We sell stove-top cookware to households and have no whistling kettle of our own. We want one that can be used with one hand, to be made from next year.

1. Volume is 60,000 a year. Factory cost should stay under 7 euros each, without packaging or tooling.
2. It boils 2.5 litres, ten large cups, without water standing in the spout.
3. It works on gas and on 180 mm electric hotplates, touching the plate over at least 145 mm. Induction is not needed.
4. To suit our shelf and carton, it stays within 240 mm in length and width and 230 mm in height, in every position of its moving parts. Empty, it weighs no more than 0.65 kg.
5. It fills from a household tap with an outlet 24 mm across, and stays open by itself meanwhile.
6. The hand that carries it also opens it for pouring, clear of the steam, with no more than 20 N. It should last 15,000 openings.
7. At the boil it whistles loudly enough to be heard in the next room. Pressure inside never passes 3 kPa, even on a 3 kW hob.
8. The handle takes four fingers, together 75 mm wide and 20 mm thick. The grip stays below 60 °C, and it bears an upward pull of 95 N, three times the full weight.
9. The body is red, in a finish that does not chip.
10. Everything that touches water or steam meets the European food-contact rules.

The designer's answer:

**One opening or two**

Much of the brief meets at the opening: it must take a tap, pour, whistle, vent and obey the carrying hand. A separate lid would make filling easy, but it adds a second joint through which steam can slip past the whistle, and more pieces to a 7 euro kettle. I fill and pour through one short spout and cover it with a hinged whistle cap. The price is that no hand gets inside to scrub off scale.

A 24 mm tap outlet needs room round it, so the mouth is 34 mm across inside, and 36.7 mm measured to the pouring lip.

**The body**

A narrow body gets too tall. At 160 mm across, 2.5 litres stand 2,500,000 / (π × 79²) = 128 mm deep; with 30 mm of dome above the water and 80 mm for handle and button, that makes 238 mm against 230. I take 204 mm across, with the crown at 128 mm. Below the spout's hole there are 0.43 litres within the base's rise, 1.12 along the straight wall and 1.37 in the shoulder, about 2.9 in all.

Stainless steel would resist knocks better. Shell and base together have about 0.137 m² of sheet: 0.54 kg in 0.5 mm steel, against 0.35 kg in aluminium of 0.9 and 1.0 mm. Steel would bring the kettle to about 0.74 kg, over the limit. With no induction to serve, I choose aluminium 3003.

A 39 mm spout hole will not let a press tool out, so the body is two drawn pieces. Welding them would spoil a finished colour. Instead the shell is anodised and dyed red first, then the base plugs into it and its rim is rolled round the shell's foot in a double seam. The hooks lap by 2.2 mm over a film of food-grade compound. The only dyed metal that is folded ends up inside the seam. The base is flat over 162 mm, and the seam hangs 8.5 mm above the hob, so it never carries the kettle.

The spout is drawn from 0.8 mm sheet. It enters from inside, up to a flange, and is then upset into a bead outside, trapping the edge of the hole.

**Where the hand goes**

A handle at the side puts the load about 120 mm from the fist: 30 N × 0.12 m = 3.6 N m on the wrist. A loop over the dome puts the hand above the weight, so I use a loop, moulded in phenolic, which does not soften beside a gas flame as a cheap thermoplastic would. A lower bar lies between the fingers and the hot dome.

I size it for 105 N, just over three times the weight when filled to the spout's hole. As a beam between post and heel, the grip sees 105 × 70 × 42 / 112 = 2,760 N mm. Taken as 27 by 8.5 mm, since it thins towards its sides, its section gives 2,760 / 325 = 8.5 MPa, against some 60 that phenolic bears in bending.

Two M5 screws hold it to blind anchors riveted into the dome, so the steam inside never reaches their threads. The front one, 13 mm ahead of the axis, takes 105 × 66 / 79 = 88 N. Phenolic shrinks with heat and age, so a disc spring under each head starts the joint at about 325 N and follows up to 0.19 mm of shrinkage, with falling force.

**Opening with the thumb**

A plain lever from the cap up to the thumb, 50 mm above the hinge, would sweep 46 mm for a 53° swing. No thumb does that while gripping. A push rod in the handle's front post works on a 9 mm tail behind the hinge instead: 9 × (sin 26° + sin 27°) = 8 mm of stroke for the full swing.

The spring under the rod comes from the pressure limit. Steam acts on 930 mm² of mouth, 38 mm from the hinge; the spring acts 8.1 mm from it. At 3 kPa it could push with 13 N. I choose 7.5 N with the cap shut: 7.5 × 8.1 / (930 × 38) = 1.7 kPa, and the cap's weight brings that to about 1.9. The wire is 0.7 mm, with eight active coils 8 mm across and 30 mm free length. The spring rises to 13 N at full stroke; the cap's weight and friction should bring the thumb to about 14.5 N.

To stay open, a separate catch would need its own pivot and spring. I put a 2.5 mm step on the rod. Pressed down, the step passes below the post's roof, and the button rocks forward by 2.6°. At 54 mm above its trunnions that is 54 × sin 2.6° = 2.45 mm, which carries the step under the roof. The step's face is hooked by 12° and the roof slopes to match, so the spring holds them together. The cap then stands 40° open.

**The whistle**

Steam passes a 6.5 mm hole in a thin plate, crosses a chamber and leaves through a 5.5 mm hole in the cap, 7.7 mm further on. The cap is die-cast in aluminium, since crown, arm, hinge and tail then come in one piece. The usual A380 is not very ductile and holds 3 to 4% copper, where EN 601 allows 0.6% in castings for food. I take EN AC-43500 instead, a die-casting alloy with under 0.1% copper; it costs somewhat more per kilo. Six cast lugs are staked over the plate. The cap seats metal on metal; a gasket would seal better, but is one more piece to buy and to wear out.

**Making and assembling**

At 60,000 a year, press tools, a die-casting die and phenolic moulds all pay. Handle and button are compression-moulded and parted on their middle planes, so the hooked step lies along the pull. The anchors and the stainless pivot screw are cold-headed. I buy the M5 screws, washers, disc springs and the M3 lock nut.

The anchors are riveted in while the shell is open below. The spout follows, its bead closed in a jig that stands on the anchors, so the rim lies true to the hinge. Then the base is seamed on. Button, spring and spring seat are loaded into the upturned handle, and the dome shuts them in. With the handle screwed down and the button latched, the cap's arm goes through the post's window into the rod's fork, and the pivot screw is run up only until its end play is gone.

**Against the brief**

- Cost: not costed; quotes for pieces and assembly must come before tools are ordered. The single opening, rolled seam, one-piece cap, bare metal seat and latch without a catch all serve it.
- 2.5 litres: met, with 2.9 below the spout's hole.
- Hotplate contact: 162 mm as drawn, against 145. Whether the 1 mm base stays flat when hot is to be tested; if it bows, it needs thicker sheet.
- Size: met. It is 210 mm wide, 216 mm long as the cap swings past level, and 208 mm high with the button up, against 240, 240 and 230.
- Mass: met, about 0.55 kg of the 0.65 allowed.
- Tap: the 34 mm mouth passes a 24 mm outlet and the cap stays up, but at 40° it still overhangs the mouth. Under a vertical outlet the kettle must be leaned back about 35°. Met only in that way, so this stays open: the buyer must say whether leaning will do, or else latch and lintel must let the cap swing further.
- One-handed opening: the 14.5 N is an estimate to be tested. The thumb sits 50 mm behind the mouth's centre, with the raised cap between; steam on the hand and the 15,000 openings are also to be tested.
- Whistle: to be tested. With no gasket, I estimate that the worst tolerances leave 13 mm² open at the rim beside the whistle's 24 mm², which could weaken the note. If it does, the cap needs a truer seat or a gasket.
- Pressure: about 1.9 kPa by calculation, to be tested at 3 kW. Above roughly 1.35 kW into the water, the surplus steam lifts the cap and leaves round the rim.
- Finger room: met, 87 mm long, with 29 mm under the last finger, for fingers 75 by 20 mm.
- Grip temperature: to be tested.
- 95 N pull: the grip has ample margin by the sum above, but the hollow post, and the lower bar where the front screw pierces it, are to be proved by a pull test.
- Red finish: to be tested over gas, as is the dark paint under the base, which must not chip either.
- Food contact: to be tested. The cap's alloy keeps within the copper limit of EN 601. The staking of its cast lugs needs a trial too.

design.py (build123d, millimetres) builds the pieces and their assembly, and ends with product, the parts list, where each made piece names the folder of its shop programs. Its other words: bodies: what moves as one, the first standing still; joins: how the copies of a body hold; joints: a tree, each at 0 in the pose drawn; after: joints that move first; holds_by: the pair that keeps a setting, or hand, or load; flexible: thin and springy; stops: copies that meet at the end of a range; loops: pins that close a linkage; springs: their two ends; order: each copy with the way it comes from, and how far; show: about six seconds of the product at work; set: formed after fitting; along: threaded on before the wire is fixed; carries: the load of its use; yearly: how many are made in a year; spec: the ratings, loads, sizes and flows of such a product; turn: leaves its place by turning.

FILE: design.py
from functools import cache
from math import acos, atan2, cos, degrees, radians, sin, tan

from build123d import *


# Shell and base
SHELL_T, BASE_T = 0.9, 1.0  # sheet
SHELL_R, WALL_TOP = 102, 52.6  # the wall runs straight into the seam, so that the base plugs it
DOME_ARCS = [(150, 11), (31, 46), (99, 77)]  # radius, and the wall's lean where that arc ends
SEAM_LOW, SEAM_TOP = 8.5, 14.5
HOOK_TOP, HOOK_LAP = 13.1, 2.2  # hooks of the double seam
STOVE_R, STOVE_BEND, CREST_BEND, PAN_SLOPE = 81, 8, 3, 58  # flat for a 180 mm hotplate; the crest rises past the seam, to take the chuck

# Spout: SEAT is the flat pressed into the dome, MOUTH the slanting rim
SEAT_TILT, MOUTH_TILT, SEAT_BLEND = 29, 12.5, 20
SEAT = Location((70, 0, 108), (0, SEAT_TILT, 0))
MOUTH = Location((86.5, 0, 138.5), (0, MOUTH_TILT, 0))
SPOUT_T, ROOT_R, ROOT_Z, BEAD_R, BEAD_H = 0.8, 19.6, 3, 23, 2.4
MOUTH_R, LIP_REACH, LIP_R = 17.8, 20.5, 4  # the mouth clears a 24 mm tap outlet
FLANGE_R, HOLE_EDGE = 22, 0.4  # flange inside the shell; the fold rounds the edge of the shell's hole

# Cap and whistle plate, drawn on the plane of the mouth
CAP_R, NOSE_REACH, NOSE_R, NOSE_BLEND, CAP_EDGE = 20.5, 23.5, 7, 14, 0.8
CAP_H, CROWN_R, CROWN_SHIFT, CAP_DRAFT = 10, 48, 1, 2
DIMPLE_D, DIMPLE_DEPTH, WHISTLE_D, JET_D = 12, 2.5, 5.5, 6.5  # the whistle's holes in cap and plate
ARM_W, ARM_DRAFT, ARM_KNEE, ARM_END = 10, 1, Vector(-16.5, 12.5), Vector(-3, 9.7)
HUB, HUB_HOLE = Vector(-38, 2), 3.1
OPEN, FULL = 40, 53  # swing from shut when latched; and at the stop
CAP_WALL, HUB_R, POCKET_W, POCKET_R, POCKET_SLOPE, POCKET_TOP = 1.8, 5.2, 4, 3, 50, 9
TAIL_L, TAIL_RISE, TAIL_T, LOBE_R = 9, 10, 4, 3  # tail that the button drives
PLATE_T, PLATE_R, PLATE_DROP, PLATE_TAPER = 0.5, 13.9, 4, 0.5
PLATE_RIM, PLATE_SEAT, PLATE_FIT, PLATE_DISH = 15.5, 1.6, 0.3, 1.5
LAND_R = 16.3  # outside this the cap's face lies flat on the spout, and no tool touches it
LUGS, LUG_W, LUG_T, STAKE_LAP = 6, 4, 0.5, 0.6  # staked over the plate, sunk inside the land

# Handle. A row is x and z on the flat side, then how much further the crowned middle stands in x and z.
HALF_W, EDGE_R = 13.5, 1.5
CROWN = [(0, 1), (0.5, 0.83), (0.85, 0.42), (1, 0)]  # share of the half width, share of the crown
BACK = [(-84.5, 108, -2, 1), (-79.5, 116, -2.5, 1), (-75, 127, -3, 0.5), (-72, 140, -3, 0.5), (-67.5, 152.5, -3, 1), (-60, 163.5, -2.5, 2.5),
        (-47.5, 173.5, -2, 3), (-32, 180.5, -1, 3), (-15, 185.5, -0.5, 3), (3, 189.5, -0.5, 3.5), (24, 193, 0, 4), (42, 194.5, 0, 4.5)]
FRONT = [(47.5, 191, 6.5, 2.5), (61.8, 143, 4.5, 0.5)]
TOE = [(64.5, 140, 3, 0.5), (76, 134.5, 1, 1)]
FOOT = [(76, 95, 1, 0), (-84.5, 95, -2, 0), (-85, 103, -2, 0)]  # reaches into the dome, and is cut to it
GRIP = [(-63, 143, 4, 1), (-60, 153.5, 3.5, -0.5), (-49, 165, 2, -2), (-32.5, 174, 1, -2), (-11, 181, 0.5, -2), (10, 184.5, 0, -2), (21, 185.5, 0, -2)]
POST_BACK = [(31.5, 176.5, -2.5, 0), (34, 149, -2.5, 1.5)]
BAR = [(26, 139, -0.5, 4), (-50, 132, 0.5, 4)]
WINDOW_W, SILL, LINTEL = 10.5, -8, 21.3  # from the pivot, along the post; the lintel stops the cap's arm
POST_LEAN, PLAY, CORE_DRAFT, CORE_FOOT = 3.5, 0.3, 0.5, -55  # channel inside the post
HOLLOW_X, HOLLOW_L, HOLLOW_W, HOLLOW_TOP = -72, 48, 17, -13.5  # under the lower bar
SLOT_CORNER = 1  # the button's slot is nearly square at its rear
NOTCH_W = 13  # for the rear screw

# Button, drawn from its trunnions
ROD_W, ROD_T, ROD_R, ROD_TOP, ROD_BACK, ROD_DRAFT = 15, 6, 2.6, 61, 12.4, 0.6
STEP, STEP_Z, STEP_L = 2.5, 54, 20  # the latch step, which catches under the roof of the post
HOOK = 12  # degrees by which step and roof are undercut
ROCK, UNLOAD = 2.6, 0.9  # it rocks forward so many degrees to latch, pressed in by so much
TRUNNION_D, TRUNNION_L, FORK_BACK, JAW = 2.8, 2, -0.5, 3  # foot
SPIGOT_D, SPIGOT_TIP, SPIGOT_L = 6, 4.4, 8  # it guides the spring
SLACK = 11  # until the cap is in, the button rises so much further

# Compression spring under the button. It stands behind the lobe and the step, so it also rocks the button into its latch
WIRE, SPRING_D, COILS, FREE_L = 0.7, 8, 8, 30
SPRING_AHEAD, SPRING_L = 1, 13  # of the trunnions; its length when latched
PLUG_X, PLUG_L, PLUG_W, PLUG_TOP = -11.5, 14, 15, -17.5  # its seat, shut in between post and dome
PLUG_CORNER, CUP_FLARE = 1.5, 1.2

# Screws and anchors
PIVOT_D, PIVOT_HEAD_D, PIVOT_RIM, PIVOT_SUNK, PIVOT_RECESS = 3, 6, 0.25, 0.2, 6.8
PIVOT_HOLE, PIVOT_THREAD, PIVOT_POINT = 3.2, 6, 0.4  # the shank is plain up to its M3 end
CROSS_L, CROSS_W, CROSS_DEPTH = 3, 0.7, 1.2  # No. 1 cross recess, with straight walls
NUT_AF, NUT_HEX, NUT_H, NUT_CROWN, TIP_OUT = 5.5, 2.4, 4, 5.2, 1  # M3 lock nut in the far cheek
SCREW_D, SCREW_L, HEAD_D, HEAD_H, HEAD_UP, RECESS_D = 5, 20, 9, 1.5, 13.5, 10.3  # M5 with a flat, low head
WASHER_D, WASHER_BORE, WASHER_T = 10, 5.3, 1  # ISO 7089 M5
DISC_BORE, DISC_T, DISC_H = 5.2, 0.5, 0.56  # DIN 2093 A 10, pressed from 0.75 to 325 N
CLEAR_D = [6.8, 6]  # the handle finds its own place on the dome; the front hole passes a back-facing cutter
ANCHOR_X = [13, -66]
LAND_DEPTH = 0.3  # flat pressed into the dome for each anchor to seal on
ANCHOR_D, ANCHOR_L, ANCHOR_EDGE, NECK_BORE, CURL_D, CURL_H = 13, 14, 1.5, 6.2, 10, 0.7
NECK_AF = 8  # a hexagon in the dome keys each anchor
THREAD_L, TAP_DRILL, DRILL_L = 10, 4.2, 12  # blind M5 thread

LOW, HIGH = (Align.CENTER, Align.CENTER, Align.MIN), (Align.CENTER, Align.CENTER, Align.MAX)
ACROSS = (90, 0, 0)


def spoke(length, angle):
    return Vector(length * cos(radians(angle)), length * sin(radians(angle)))


def dome_arcs():
    """Centre, radius, first and last lean of each arc, from the wall up to the crown."""
    arcs, spot, lean = [], Vector(SHELL_R, WALL_TOP), 0
    for radius, end in [*DOME_ARCS, (None, 90)]:
        radius = radius or spot.X / cos(radians(lean))
        centre = spot - spoke(radius, lean)
        arcs.append((centre, radius, lean, end))
        spot, lean = centre + spoke(radius, end), end
    return arcs


def on_dome(x):
    """The place on the dome's middle line, with z square to the sheet."""
    for centre, radius, first, last in dome_arcs():
        if abs(x) >= (centre + spoke(radius, last)).X:
            lean = degrees(acos((abs(x) - centre.X) / radius))
            return Location((x, 0, (centre + spoke(radius, lean)).Y), (0, (90 - lean) * x / abs(x), 0))


def lobe_at(swing):
    """The tail's lobe across and along the post, from the pivot, with the cap so far open."""
    return spoke(TAIL_L, 180 - TAIL_RISE - MOUTH_TILT - POST_LEAN + swing)


# Places that follow from the sizes
FOLD_R, FOLD_Z = SHELL_R + BASE_T / 2, SEAM_LOW + 1.5 * BASE_T + SHELL_T  # middle of the seam's lower fold
FLANK = degrees(acos((MOUTH_R - LIP_R) / (LIP_REACH - LIP_R)))  # where the round mouth runs into its lip
LOBE, LATCHED = HUB + spoke(TAIL_L, 180 - TAIL_RISE), lobe_at(OPEN)
CROWN_CENTRE = (CROWN_SHIFT, 0, CAP_H - CROWN_R)
PIVOT = (MOUTH * Pos(HUB.X, 0, HUB.Y)).position
POST = Location(PIVOT, (0, -POST_LEAN, 0))
CAP = Location(PIVOT, (0, MOUTH_TILT - OPEN, 0)) * Pos(-HUB.X, 0, -HUB.Y)
FORK_RISE = JAW / 2 + LOBE_R + PLAY / 2  # from the trunnions, which stand on the lower jaw, to the middle of the fork
TRUNNION_Z = LATCHED.Y - FORK_RISE / cos(radians(ROCK)) + (LATCHED.X + ROD_BACK) * tan(radians(ROCK))
RISE, SINK = [lobe_at(swing).Y - FORK_RISE - TRUNNION_Z for swing in (0, FULL)]
BUTTON = POST * Location((-ROD_BACK, 0, TRUNNION_Z), (0, ROCK, 0))
LATCH = Location((ROD_T / 2, 0, STEP_Z), (0, -HOOK, 0))  # the face of the step, from its root
SPRING = BUTTON * Pos(SPRING_AHEAD, 0, -JAW / 2 - SPRING_L)
PIVOT_L = 2 * HALF_W - PIVOT_SUNK
PIVOT_HEAD = Location(PIVOT, ACROSS) * Pos(Z=HALF_W - PIVOT_SUNK)
NUT = PIVOT_HEAD * Pos(Z=TIP_OUT + NUT_H - PIVOT_L) * Rot(X=180) * Rot(Z=30 - POST_LEAN)
ANCHORS = [on_dome(x) * Pos(Z=-LAND_DEPTH) for x in ANCHOR_X]
HEADS, DISCS, WASHERS = [[place * Pos(Z=HEAD_UP - HEAD_H - below) for place in ANCHORS] for below in (0, DISC_H, DISC_H + WASHER_T)]


@cache
def dome(inset=0):
    """The solid within the shell's outside, or within its inside."""
    with BuildPart() as body:
        with BuildSketch(Plane.XZ):
            with BuildLine():
                arcs = [CenterArc(centre, radius - inset, first, last - first) for centre, radius, first, last in dome_arcs()]
                Polyline(arcs[-1] @ 1, (0, SEAM_TOP), (SHELL_R - inset, SEAM_TOP), arcs[0] @ 0)
            make_face()
        revolve(axis=Axis.Z)
        seat = Plane(SEAT).offset(-inset)
        split(bisect_by=seat, keep=Keep.BOTTOM)
        fillet(body.faces().filter_by(seat)[0].edges(), SEAT_BLEND - inset)
        for place in ANCHORS:
            split(bisect_by=Plane(place).offset(-inset), keep=Keep.BOTTOM)
    return body.part


def shell_holes(spout_d):
    with BuildPart() as holes:
        with BuildSketch(Plane(SEAT)):
            Circle(spout_d / 2)
        with BuildSketch(*[Plane(place) for place in ANCHORS]):
            RegularPolygon(NECK_AF / 2, 6, major_radius=False)
        extrude(amount=3 * SHELL_T, both=True)
    return holes.part


def make_shell():
    with BuildPart() as shell:
        add(dome())
        add(dome(SHELL_T), mode=Mode.SUBTRACT)
        with BuildSketch(Plane.XZ):  # the foot, hooked into the seam
            with BuildLine():
                fold = CenterArc((FOLD_R, FOLD_Z), (BASE_T + SHELL_T) / 2, 180, 180)
                Line(((fold @ 0).X, SEAM_TOP), fold @ 0)
                Line(fold @ 1, ((fold @ 1).X, HOOK_TOP))
            trace(line_width=SHELL_T)
        revolve(axis=Axis.Z)
        add(shell_holes(2 * ROOT_R), mode=Mode.SUBTRACT)
        fillet(shell.edges().filter_by(GeomType.CIRCLE).filter_by(lambda edge: abs(edge.radius - ROOT_R) < 0.01), HOLE_EDGE)
    return shell.part


def pan_line(wall_r):
    """Middle of the base's sheet, from the axis down the wall that plugs the shell."""
    with BuildLine() as line:
        flat = Line((0, BASE_T / 2), (STOVE_R, BASE_T / 2))
        rise = JernArc(flat @ 1, flat % 1, STOVE_BEND, PAN_SLOPE)
        run = wall_r - CREST_BEND * (1 + sin(radians(PAN_SLOPE))) - (rise @ 1).X
        slope = PolarLine(rise @ 1, run, PAN_SLOPE, length_mode=LengthMode.HORIZONTAL)
        crest = JernArc(slope @ 1, slope % 1, CREST_BEND, -90 - PAN_SLOPE)
        Line(crest @ 1, (wall_r, FOLD_Z))
    return line.line


def make_base():
    with BuildPart() as base:
        with BuildSketch(Plane.XZ):
            with BuildLine():
                add(pan_line(FOLD_R - SHELL_T - BASE_T))
                fold = CenterArc((FOLD_R, FOLD_Z), BASE_T + SHELL_T, 180, 180)
                bead = Line(fold @ 1, ((fold @ 1).X, SEAM_TOP - BASE_T - SHELL_T / 2))
                curl = JernArc(bead @ 1, bead % 1, (BASE_T + SHELL_T) / 2, 180)
                Line(curl @ 1, ((curl @ 1).X, HOOK_TOP - HOOK_LAP))
            trace(line_width=BASE_T)
        revolve(axis=Axis.Z)
    return base.part


def mouth_line(inset):
    with BuildLine() as rim:
        round_part = CenterArc((0, 0), MOUTH_R - inset, FLANK, 360 - 2 * FLANK)
        lip = CenterArc((LIP_REACH - LIP_R, 0), LIP_R - inset, -FLANK, 2 * FLANK)
        Line(round_part @ 1, lip @ 0)
        Line(lip @ 1, round_part @ 0)
    return SEAT.inverse() * MOUTH * rim.wire()


def root_line(radius, z):
    """A circle in four arcs, one for each stretch of the mouth."""
    with BuildLine() as root:
        for first, last in ((FLANK, 360 - FLANK), (-FLANK, -FLANK / 4), (-FLANK / 4, FLANK / 4), (FLANK / 4, FLANK)):
            CenterArc((0, 0), radius, first, last - first)
    return Pos(Z=z) * root.wire()


@cache
def spout_cone(inset=0):
    return Solid.make_loft([root_line(ROOT_R - inset, ROOT_Z), mouth_line(inset)], ruled=True)


def make_spout():
    half = SPOUT_T / 2
    bead_r, out, down = BEAD_H / 2 - half, BEAD_R - BEAD_H / 2 - ROOT_R + half, ROOT_Z - BEAD_H / 2  # the bead's centre, from the root
    groove_r = (out**2 + down**2 - bead_r**2) / (2 * (out + bead_r))
    rise = degrees(atan2(out - groove_r, down))
    with BuildPart() as spout:
        add(spout_cone())
        add(spout_cone(SPOUT_T), mode=Mode.SUBTRACT)
        with BuildSketch(Plane.XZ):  # a groove and a raised bead outside the shell, and a flange inside it
            with BuildLine():
                groove = JernArc((ROOT_R - half, ROOT_Z), (0, -1), groove_r, 90 + rise)
                bead = JernArc(groove @ 1, groove % 1, bead_r, -180 - rise)
                under = Line(bead @ 1, (ROOT_R + SHELL_T / 2, half))
                throat = JernArc(under @ 1, under % 1, half + SHELL_T / 2, 180)
                Line(throat @ 1, (FLANGE_R, -SHELL_T - half))
            trace(line_width=SPOUT_T)
        revolve(axis=Axis.Z)
    return spout.part


def make_anchor():
    with BuildPart() as anchor:
        with Locations((0, 0, -SHELL_T)):
            Cylinder(ANCHOR_D / 2, ANCHOR_L, align=HIGH)
        fillet(anchor.edges().sort_by(Axis.Z)[0], ANCHOR_EDGE)
        with BuildSketch():
            RegularPolygon(NECK_AF / 2, 6, major_radius=False)
        extrude(amount=-SHELL_T)
        Cylinder(CURL_D / 2, CURL_H, align=LOW)
        Cylinder(NECK_BORE / 2, CURL_H, align=LOW, mode=Mode.SUBTRACT)
        Cylinder(SCREW_D / 2, THREAD_L, align=HIGH, mode=Mode.SUBTRACT)
        Cylinder(TAP_DRILL / 2, DRILL_L, align=HIGH, mode=Mode.SUBTRACT)
    return anchor.part


def arm_outline():
    """The cap's arm from the side: knee, hub, and the tail with its round lobe."""
    to_knee = ARM_KNEE - HUB
    ridge = HUB + spoke(HUB_R, degrees(atan2(to_knee.Y, to_knee.X) + acos(HUB_R / to_knee.length)))
    with BuildSketch() as side:
        Polygon(HUB, (HUB.X, 0), (ARM_END.X, 0), ARM_END, ARM_KNEE, ridge, align=None)
        with Locations(HUB):
            Circle(HUB_R)
        with Locations((HUB + LOBE) / 2):
            Rectangle(TAIL_L, TAIL_T, rotation=-TAIL_RISE)
        with Locations(LOBE):
            Circle(LOBE_R)
    return side.sketch


def drafted(outline, width, draft):
    """A side outline of the cap, given this width at z = 0 and narrowing upward."""
    with BuildPart() as part:
        with BuildSketch(Plane.YZ.offset(2 * HUB.X)):
            Trapezoid(width + 4 * CAP_H * tan(radians(draft)), 4 * CAP_H, 90 - draft)
        extrude(amount=-2 * HUB.X)
        with BuildSketch(Plane.XZ.offset(-width)):
            add(outline)
        extrude(amount=2 * width, dir=(0, -1, 0), mode=Mode.INTERSECT)
    return part.part


def arm_pocket():
    """Cores the arm out from below, and leaves two ears on the pivot."""
    roof = HUB + spoke(POCKET_R, 90 + POCKET_SLOPE)
    heel = roof - spoke(TAIL_L, POCKET_SLOPE)
    with BuildSketch() as side:
        Polygon(heel, (heel.X, -HUB_R), (-CAP_R - 0.2, -HUB_R), (-CAP_R - 1, POCKET_TOP), (HUB.X, HUB.Y + HUB_R - CAP_WALL), roof, align=None)
    blank = drafted(side.sketch, POCKET_W, CAP_DRAFT)
    with BuildPart() as pocket:
        add(blank)
        fillet(pocket.edges(), 0.6)
    return pocket.part


def whistle_chamber():
    with BuildPart() as chamber:
        with BuildSketch():
            Circle(PLATE_R)
        extrude(amount=CAP_H, taper=CAP_DRAFT + 1)
        with Locations(CROWN_CENTRE):
            Sphere(CROWN_R - CAP_WALL, rotation=ACROSS, mode=Mode.INTERSECT)
        fillet(chamber.faces().filter_by(GeomType.SPHERE).edges(), 1)
        with Locations((0, 0, CAP_H - CAP_WALL - DIMPLE_DEPTH)):
            Cone(WHISTLE_D / 2 + 1, DIMPLE_D / 2 + 2.5, DIMPLE_DEPTH + 1, align=LOW, mode=Mode.SUBTRACT)
        Cylinder(PLATE_RIM, PLATE_SEAT, align=LOW)
        Cylinder(LAND_R, PLATE_SEAT - PLATE_T, align=LOW)
    return chamber.part


@cache
def cap_casting():
    arm = drafted(arm_outline(), ARM_W, ARM_DRAFT) - arm_pocket()
    with BuildPart() as cap:
        with BuildSketch() as plan:  # a teardrop, to cover the pouring lip
            Circle(CAP_R)
            with Locations((NOSE_REACH - NOSE_R, 0)):
                Circle(NOSE_R)
            fillet(plan.vertices().filter_by(lambda corner: abs(corner.Y) > 1), NOSE_BLEND)
        extrude(amount=CAP_H + 1, taper=CAP_DRAFT)
        with Locations(CROWN_CENTRE):
            Sphere(CROWN_R, rotation=ACROSS, mode=Mode.INTERSECT)
        fillet(cap.faces().filter_by(GeomType.SPHERE).edges(), CAP_EDGE)
        add(arm)
        add(whistle_chamber(), mode=Mode.SUBTRACT)
        with Locations((0, 0, CAP_H - DIMPLE_DEPTH)):
            Cone(WHISTLE_D / 2, DIMPLE_D - WHISTLE_D / 2, 2 * DIMPLE_DEPTH, align=LOW, mode=Mode.SUBTRACT)
            Cylinder(WHISTLE_D / 2, CAP_H, mode=Mode.SUBTRACT)
    return cap.part


def lugs(reach, height):
    """The lugs round the whistle plate, reaching in to this radius."""
    with BuildPart() as ring:
        with BuildSketch(Plane.XY.offset(PLATE_SEAT - PLATE_T)):
            with PolarLocations(LAND_R, LUGS, 180 / LUGS):
                Rectangle(LUG_W, LUG_W)
            Circle(LAND_R, mode=Mode.INTERSECT)
            Circle(reach, mode=Mode.SUBTRACT)
        extrude(amount=-height)
    return ring.part


def make_cap():
    with BuildPart() as cap:
        add(cap_casting())
        add(lugs(PLATE_RIM - STAKE_LAP, LUG_T))
        with Locations((HUB.X, 0, HUB.Y)):
            Cylinder(HUB_HOLE / 2, 2 * ARM_W, rotation=ACROSS, mode=Mode.SUBTRACT)
    return cap.part


def plate_line(start, end):
    """Middle of the plate's sheet: a cup that dips into the spout's mouth, dished toward its hole."""
    floor, rim, wall = PLATE_T / 2 - PLATE_DROP, PLATE_SEAT - PLATE_T / 2, PLATE_R - PLATE_T / 2
    with BuildLine() as line:
        FilletPolyline((start, floor + PLATE_DISH), (WHISTLE_D, floor + PLATE_DISH), (1.5 * JET_D, floor), (wall - PLATE_TAPER, floor), (wall, rim), (end, rim),
                       radius=[share * PLATE_T for share in (6, 6, 4, 2.5)])
    return line.line


def make_whistle_plate():
    with BuildPart() as plate:
        with BuildSketch(Plane.XZ):
            trace(plate_line(JET_D / 2, PLATE_RIM - PLATE_FIT / 2), PLATE_T)
        revolve(axis=Axis.Z)
    return plate.part


def button_half(length, low, high, rounded):
    """The far half of a bar that begins at the rod's back, drafted from its middle plane, with the chosen edges rounded."""
    with BuildPart() as bar:
        with Locations((-ROD_T / 2, 0, low)):
            Box(length, ROD_W / 2, high - low, align=Align.MIN)
        draft(bar.faces().filter_by(Plane.XZ, reverse=True), Plane.ZX, ROD_DRAFT)
        fillet(bar.edges().filter_by(lambda edge: edge.center().Y > 0.1 and rounded(edge.center().Z)), ROD_R)
    return bar.part


def make_button():
    reach, foot = ROD_T + STEP, -JAW / 2
    with BuildPart() as button:
        add(button_half(reach, STEP_Z - STEP_L, ROD_TOP, lambda z: STEP_Z - STEP_L + 1 < z < ROD_TOP - 1))  # latch step
        split(bisect_by=Plane(LATCH * Rot(X=-ROD_DRAFT)), keep=Keep.BOTTOM)
        add(button_half(reach, foot, 2 * FORK_RISE - foot, lambda z: abs(z - FORK_RISE) < 1))  # fork round the cap's lobe
        add(button_half(ROD_T, foot, ROD_TOP, lambda z: z > 0))
        with BuildSketch(Plane.ZX):
            with Locations((FORK_RISE, FORK_BACK)):
                Rectangle(2 * LOBE_R + PLAY, reach, align=(Align.CENTER, Align.MIN))
        extrude(amount=ROD_W, taper=-ROD_DRAFT, mode=Mode.SUBTRACT)
        mirror(about=Plane.XZ)
        Cylinder(TRUNNION_D / 2, ROD_W + 2 * TRUNNION_L, rotation=ACROSS)
        with Locations((SPRING_AHEAD, 0, foot + 0.1)):
            Cone(SPIGOT_TIP / 2, SPIGOT_D / 2, SPIGOT_L, align=HIGH)
    return button.part


def crowned(rows, share):
    return [Vector(x + share * dx, z + share * dz) for x, z, dx, dz in rows]


def blend(first, second):
    return Spline(first @ 1, second @ 0, tangents=(first % 1, second % 0))


def outer_line(share):
    back, front, toe = Spline(crowned(BACK, share)), Line(crowned(FRONT, share)), Line(crowned(TOE, share))
    foot = Polyline(toe @ 1, *crowned(FOOT, share))
    return Wire([back, blend(back, front), front, blend(front, toe), toe, *foot.edges(), blend(foot, back)])


def opening_line(share):
    grip, post, bar = Spline(crowned(GRIP, share)), Line(crowned(POST_BACK, share)), Line(crowned(BAR, share))
    return Wire([grip, blend(grip, post), post, blend(post, bar), bar, blend(bar, grip)])


@cache
def handle_side():
    """The near half of the loop, lofted from the middle plane out to its flat side."""
    outer, opening = [Solid.make_loft([Plane.XZ.offset(across * HALF_W) * line(share) for across, share in CROWN]) for line in (outer_line, opening_line)]
    side = (outer - opening).faces().sort_by(Axis.Y)[0]
    return fillet(side.edges().filter_by(lambda edge: edge.center().Z > FOOT[-1][1] and edge.center().X < FOOT[0][0]), EDGE_R)

@cache
def kettle_room():
    """What the handle stands on or clears: the dome, the spout with its bead, and the anchors' curls."""
    with BuildPart() as room:
        add(dome())
        with Locations(SEAT * Pos(Z=-1)):
            Cone(BEAD_R + 1.3, BEAD_R + 0.2, BEAD_H + 1.6, align=LOW)
            Cone(ROOT_R + 1.3, MOUTH_R + 0.6, (MOUTH.position - SEAT.position).length, align=LOW)
        with Locations(*ANCHORS):
            Cone(CURL_D / 2 + 2.5, CURL_D / 2 + 0.3, 2 * CURL_H + 1)
    return room.part


def core_pin(start, length, width, top, corner):
    with BuildPart() as pin:
        with BuildSketch(Plane(POST).offset(top)) as plan:
            with Locations((start + length / 2, 0)):
                Rectangle(length, width)
            for end, radius in ((0, min(corner, SLOT_CORNER)), (-1, corner)):
                fillet(plan.vertices().group_by(Axis.X)[end], radius)
        extrude(amount=CORE_FOOT - top, taper=-CORE_DRAFT)
    return pin.part


@cache
def post_core():
    """All that is hollow from below."""
    rear = -ROD_BACK - (ROD_T + PLAY) / 2
    slot = ROD_T + STEP + PLAY
    channel = slot + STEP_Z * sin(radians(ROCK)) + PLAY
    roof = TRUNNION_Z + STEP_Z
    rooms = [  # rear face, length, width, top, front corners
        (rear - PLAY / 2, channel, ROD_W + 2 * PLAY, roof + 2, ROD_R),  # channel for the rod
        (-ROD_BACK - (TRUNNION_D + PLAY) / 2, TRUNNION_D + PLAY, ROD_W + 2 * (TRUNNION_L + PLAY), TRUNNION_Z + RISE + SLACK + TRUNNION_D / 2, 0.5),  # guide grooves
        (PLUG_X - (PLUG_L + PLAY) / 2, PLUG_L + PLAY, PLUG_W + PLAY, PLUG_TOP, 1),  # for the spring's seat
        (HOLLOW_X - HOLLOW_L / 2, HOLLOW_L, HOLLOW_W, HOLLOW_TOP, 3)]
    with BuildPart() as core:
        for room in rooms:
            add(core_pin(*room))
        split(bisect_by=Plane(BUTTON * LATCH), keep=Keep.BOTTOM)  # the roof, which the latched step hooks under
        add(core_pin(rear, slot, ROD_W + PLAY, roof + 8, ROD_R))  # slot through the roof
    return core.part


@cache
def window_core():
    with BuildPart() as core:
        with BuildSketch(Plane.YZ.offset(-HUB_R)):
            with Locations((0, (LINTEL + SILL) / 2)):
                RectangleRounded(WINDOW_W, LINTEL - SILL, 0.3)
        extrude(amount=70, taper=-CORE_DRAFT)
    return POST * core.part


@cache
def notch_core():
    """The notch in the heel, open to the rear, that the second screw lies in."""
    half = NOTCH_W / 2
    with BuildPart() as core:
        with BuildSketch(Plane(WASHERS[1])):
            Circle(half)
            Polygon((0, half), (-60, half + 1), (-60, -half - 1), (0, -half), align=None)
        extrude(amount=30)
    return core.part


def pivot_bore():
    with BuildPart() as bore:
        with Locations(PIVOT_HEAD):
            Cylinder(PIVOT_HOLE / 2, PIVOT_L, align=HIGH)
        with Locations(PIVOT_HEAD * Pos(Z=(PIVOT_RECESS - PIVOT_HEAD_D) / 2 - PIVOT_RIM)):
            Cone(0, PIVOT_RECESS / 2, PIVOT_RECESS / 2, align=HIGH)
            Cylinder(PIVOT_RECESS / 2, 3, align=LOW)
        with BuildSketch(Plane(NUT)):
            RegularPolygon(NUT_AF / 2 + 0.1, 6, major_radius=False)
        extrude(amount=2 * NUT_H, taper=-CORE_DRAFT)
    return bore.part


def make_handle():
    side = handle_side()
    with BuildPart() as handle:
        add(side)
        mirror(about=Plane.XZ)
        for room in (kettle_room(), post_core(), window_core(), notch_core(), pivot_bore()):
            add(room, mode=Mode.SUBTRACT)
        for place, d in zip(WASHERS, CLEAR_D):
            with Locations(place):
                Cylinder(d / 2, HEAD_UP, align=HIGH, mode=Mode.SUBTRACT)
        with Locations(WASHERS[0]):
            Cylinder(RECESS_D / 2, HEAD_UP, align=LOW, mode=Mode.SUBTRACT)
    return handle.part


def make_spring_seat():
    with BuildPart() as plug:
        with BuildSketch(Plane.XY.offset(PLUG_TOP)):
            with Locations((PLUG_X, 0)):
                RectangleRounded(PLUG_L, PLUG_W, PLUG_CORNER)
        extrude(amount=-PLUG_L, taper=-CORE_DRAFT)
        add(POST.inverse() * dome(), mode=Mode.SUBTRACT)
        with Locations(POST.inverse() * SPRING):
            Cone(SPRING_D / 2 + PLAY / 2, SPRING_D / 2 + CUP_FLARE, SPRING_L, align=LOW, mode=Mode.SUBTRACT)
    return plug.part


def make_spring():
    with BuildPart() as spring:
        Cylinder(SPRING_D / 2, SPRING_L, align=LOW)
        Hole(SPRING_D / 2 - WIRE)
    return spring.part


def cross():
    with BuildSketch() as recess:
        Rectangle(CROSS_L, CROSS_W)
        Rectangle(CROSS_W, CROSS_L)
    return recess.sketch


def make_pivot_screw():
    with BuildPart() as screw:
        Cylinder(PIVOT_D / 2, PIVOT_L, align=HIGH)
        chamfer(screw.edges().sort_by(Axis.Z)[0], PIVOT_POINT)
        with Locations((0, 0, -PIVOT_RIM)):
            Cylinder(PIVOT_HEAD_D / 2, PIVOT_RIM, align=LOW)
            Cone(0, PIVOT_HEAD_D / 2, PIVOT_HEAD_D / 2, align=HIGH)
        extrude(cross(), amount=-CROSS_DEPTH, mode=Mode.SUBTRACT)
    return screw.part


def make_handle_screw():
    with BuildPart() as screw:
        Cylinder(SCREW_D / 2, SCREW_L, align=HIGH)
        chamfer(screw.edges().sort_by(Axis.Z)[0], SCREW_D / 10)
        Cylinder(HEAD_D / 2, HEAD_H, align=LOW)
        fillet(screw.edges().sort_by(Axis.Z)[-1], HEAD_H / 4)
        for plane in (Plane.XZ, Plane.YZ):  # cross recess
            with BuildSketch(plane):
                with Locations((0, HEAD_H)):
                    Trapezoid(SCREW_D, SCREW_D / 2, 52, rotation=180, align=(Align.CENTER, Align.MIN))
            extrude(amount=SCREW_D / 10, both=True, mode=Mode.SUBTRACT)
    return screw.part


def make_washer():
    with BuildPart() as washer:
        Cylinder(WASHER_D / 2, WASHER_T, align=LOW)
        Hole(WASHER_BORE / 2)
    return washer.part


def make_disc_spring():
    with BuildPart() as disc:
        with BuildSketch(Plane.XZ):
            Polygon((WASHER_D / 2, 0), (WASHER_D / 2, DISC_T), (DISC_BORE / 2, DISC_H), (DISC_BORE / 2, DISC_H - DISC_T), align=None)
        revolve(axis=Axis.Z)
    return disc.part


def make_pivot_nut():
    with BuildPart() as nut:  # the nylon insert is one with the crown
        with BuildSketch():
            RegularPolygon(NUT_AF / 2, 6, major_radius=False)
        extrude(amount=NUT_HEX)
        Cylinder(NUT_CROWN / 2, NUT_H, align=LOW)
        Hole(PIVOT_D / 2)
    return nut.part


if __name__ == "__main__":
    anchor, washer, disc_spring, handle_screw = make_anchor(), make_washer(), make_disc_spring(), make_handle_screw()
    assembly = Compound(children=[
        Location() * make_shell(),  # Shell-1
        Location() * make_base(),  # Base-1
        SEAT * make_spout(),  # Spout-1
        *[place * anchor for place in ANCHORS],  # Anchor
        Location() * make_handle(),  # Handle-1
        *[place * washer for place in WASHERS],  # Washer
        *[place * disc_spring for place in DISCS],  # Disc spring
        *[place * handle_screw for place in HEADS],  # Handle screw
        CAP * make_cap(),  # Cap-1
        CAP * make_whistle_plate(),  # Whistle plate-1
        BUTTON * make_button(),  # Button-1
        SPRING * make_spring(),  # Spring-1
        POST * make_spring_seat(),  # Spring seat-1
        PIVOT_HEAD * make_pivot_screw(),  # Pivot screw-1
        NUT * make_pivot_nut(),  # Pivot nut-1
    ])

Y, UP, FORK_WAY = Vector(0, 1, 0), POST.z_axis.direction, BUTTON.x_axis.direction
FRONT_WAY, REAR_WAY = [place.z_axis.direction for place in ANCHORS]
STAINLESS = {"material": "stainless steel 304", "finish": "stainless steel"}

product = {
    "name": "Whistling kettle",
    "yearly": 60000,
    "pieces": {
        "Shell": {"folder": "shell", "material": "aluminium 3003-H14", "finish": "#b5140f anodised aluminium", "inside": "anodised aluminium", "set": True},  # dyed outside only
        "Base": {"folder": "base", "material": "aluminium 3003-H14", "finish": "#333538 paint", "set": True},  # painted on the stove's side only
        "Spout": {"folder": "spout", "material": "aluminium 3003-H14", "finish": "polished aluminium", "set": True},
        "Anchor": {"folder": "anchor", "material": "aluminium 5052-H32", "finish": "aluminium", "set": True,
                   "threads": [{"male": False, "d": SCREW_D, "pitch": 0.8, "from": [0, 0, 0], "to": [0, 0, -THREAD_L]}]},
        "Handle": {"folder": "handle", "material": "bakelite", "finish": "black plastic"},
        "Cap": {"folder": "cap", "material": "aluminium EN AC-43500", "finish": "polished aluminium", "set": True},
        "Whistle plate": {"folder": "whistle_plate", "material": "aluminium 3003-H14", "finish": "aluminium"},
        "Button": {"folder": "button", "material": "bakelite", "finish": "black plastic"},
        "Spring": {"folder": "spring", "material": "stainless steel 304", "finish": "stainless steel"},
        "Spring seat": {"folder": "spring_seat", "material": "bakelite", "finish": "black plastic"},
        "Pivot screw": {"folder": "pivot_screw", **STAINLESS,
                        "threads": [{"male": True, "d": PIVOT_D, "pitch": 0.5, "from": [0, 0, PIVOT_THREAD - PIVOT_L], "to": [0, 0, -PIVOT_L]}]},
        "Pivot nut": {"bought": "ISO10511 M3", **STAINLESS},
        "Handle screw": {"bought": f"low flat-head cross-recess machine screw M{SCREW_D}x{SCREW_L}, stainless A2", **STAINLESS,
                         "threads": [{"male": True, "d": SCREW_D, "pitch": 0.8, "from": [0, 0, 0], "to": [0, 0, -SCREW_L]}]},
        "Washer": {"bought": "ISO7089 M5", **STAINLESS},
        "Disc spring": {"bought": "disc spring DIN 2093 A, 10 x 5.2 x 0.5, 325 N, stainless", "material": "stainless spring steel 301", "finish": "stainless steel", "flexible": True},
    },
    "bodies": {"kettle": ["Shell-1"], "button": ["Button-1"], "cap": ["Cap-1", "Whistle plate-1"]},
    "joins": [["Base-1", "Shell-1", "crimp"],  # a rolled double seam with a film of food-grade sealing compound in it
              ["Spout-1", "Shell-1", "crimp"],  # flanged inside and beaded outside, on the same compound
              ["Anchor-1", "Shell-1", "stake"], ["Anchor-2", "Shell-1", "stake"],  # their shoulders are bedded in the same compound
              ["Cap-1", "Whistle plate-1", "stake"]],
    "joints": [
        {"name": "button", "type": "turn-slide", "on": "kettle", "moves": "button", "at": BUTTON.position, "axis": UP, "about": Y,
         "range": {"slide": [SINK, RISE], "turn": [-ROCK, 0]}, "after": {"button.slide": -UNLOAD, "button.turn": -ROCK},
         "holds_by": ["Button-1", "Handle-1"]},  # the spring rocks the button forward and hooks its step under the roof of the post
        {"name": "cap", "type": "hinge", "on": "kettle", "moves": "cap", "at": PIVOT, "axis": Y, "range": [OPEN - FULL, OPEN]},
    ],
    "loops": [{"between": ["button", "cap"], "type": "slot", "at": (POST * Pos(LATCHED.X, 0, LATCHED.Y)).position, "axis": Y, "along": FORK_WAY}],
    "stops": [{"joint": "button.slide", "at": RISE, "between": ["Cap-1", "Spout-1"]}, {"joint": "button.slide", "at": SINK, "between": ["Cap-1", "Handle-1"]}],
    "springs": [{"copy": "Spring-1", "from": ["kettle", SPRING.position], "to": ["button", (SPRING * Pos(Z=SPRING_L)).position]}],
    "order": [
        {"put": ["Shell-1"]},
        {"put": ["Anchor-1"], "from": -FRONT_WAY, "travel": 130},
        {"put": ["Anchor-2"], "from": -REAR_WAY, "travel": 130},
        {"put": ["Spout-1"], "from": -SEAT.z_axis.direction, "travel": 50},  # a jig on the anchors holds the rim by its lip, and closes the bead until the rim lies true to them
        {"put": ["Base-1"], "from": [0, 0, -1], "travel": 30},
        {"group": "grip", "steps": [  # upside down; without the cap the button rises until the spring is slack
            {"put": ["Handle-1"]},
            {"put": ["Button-1"], "from": -UP, "travel": 100},
            {"put": ["Spring-1"], "from": -UP, "travel": 50},
            {"put": ["Spring seat-1"], "from": -UP, "travel": 40}]},
        {"put": ["@grip"], "from": [0, 0, 1], "travel": 70},
        *[{"put": [f"{piece}-1"], "path": [FRONT_WAY * 26, -Y * 30]} for piece in ("Washer", "Disc spring", "Handle screw")],  # through the finger opening, for an offset driver
        *[{"put": [f"{piece}-2"], "from": REAR_WAY, "travel": 60} for piece in ("Washer", "Disc spring", "Handle screw")],  # both screws take 0.35 N m
        {"group": "whistle", "steps": [{"put": ["Cap-1"]}, {"put": ["Whistle plate-1"], "from": -CAP.z_axis.direction, "travel": 20}]},
        {"put": ["@whistle"], "from": FORK_WAY, "travel": 50},  # into the fork of the latched button
        {"put": ["Pivot nut-1"], "from": Y, "travel": 15},
        {"put": ["Pivot screw-1"], "from": -Y, "travel": 35},  # run up only until its end play is gone
    ],
    "show": [
        {"move": {"button.slide": -UNLOAD}, "seconds": 0.3}, {"move": {"button.turn": -ROCK}, "seconds": 0.6},
        {"move": {"button.slide": RISE}, "seconds": 1.2}, {"move": {"button.slide": RISE}, "seconds": 1},
        {"move": {"button.slide": SINK}, "seconds": 1.6}, {"move": {"button.slide": -UNLOAD}, "seconds": 0.4},
        {"move": {"button.turn": 0}, "seconds": 0.6}, {"move": {"button.slide": 0}, "seconds": 0.3}],
    "carries": [{"on": ["Base-1"], "newtons": 30}],
    "spec": {
        "size": [210, 210, None], "grams": 550,
        "work": [{"drive": "button.slide", "by": "finger", "out": "cap", "travel": FULL}],
        "loads": [{"on": "Handle-1", "newtons": 105, "way": [0, 0, 1], "at": [0, 0, 181]}],
        "flows": [{"of": "water", "bar": 0.02, "in": [0, 0, WALL_TOP], "out": (MOUTH * Pos(Z=-6)).position, "bore": 30},
                  {"of": "steam", "bar": 0.019, "in": [0, 0, SEAT.position.Z], "out": (MOUTH * Pos(Z=CAP_H - DIMPLE_DEPTH - CAP_WALL / 2)).position, "bore": WHISTLE_D - 0.2,
                   "open": {"button.slide": RISE, "button.turn": -ROCK, "cap": OPEN}}],  # above this pressure the cap lifts and vents
    },
}
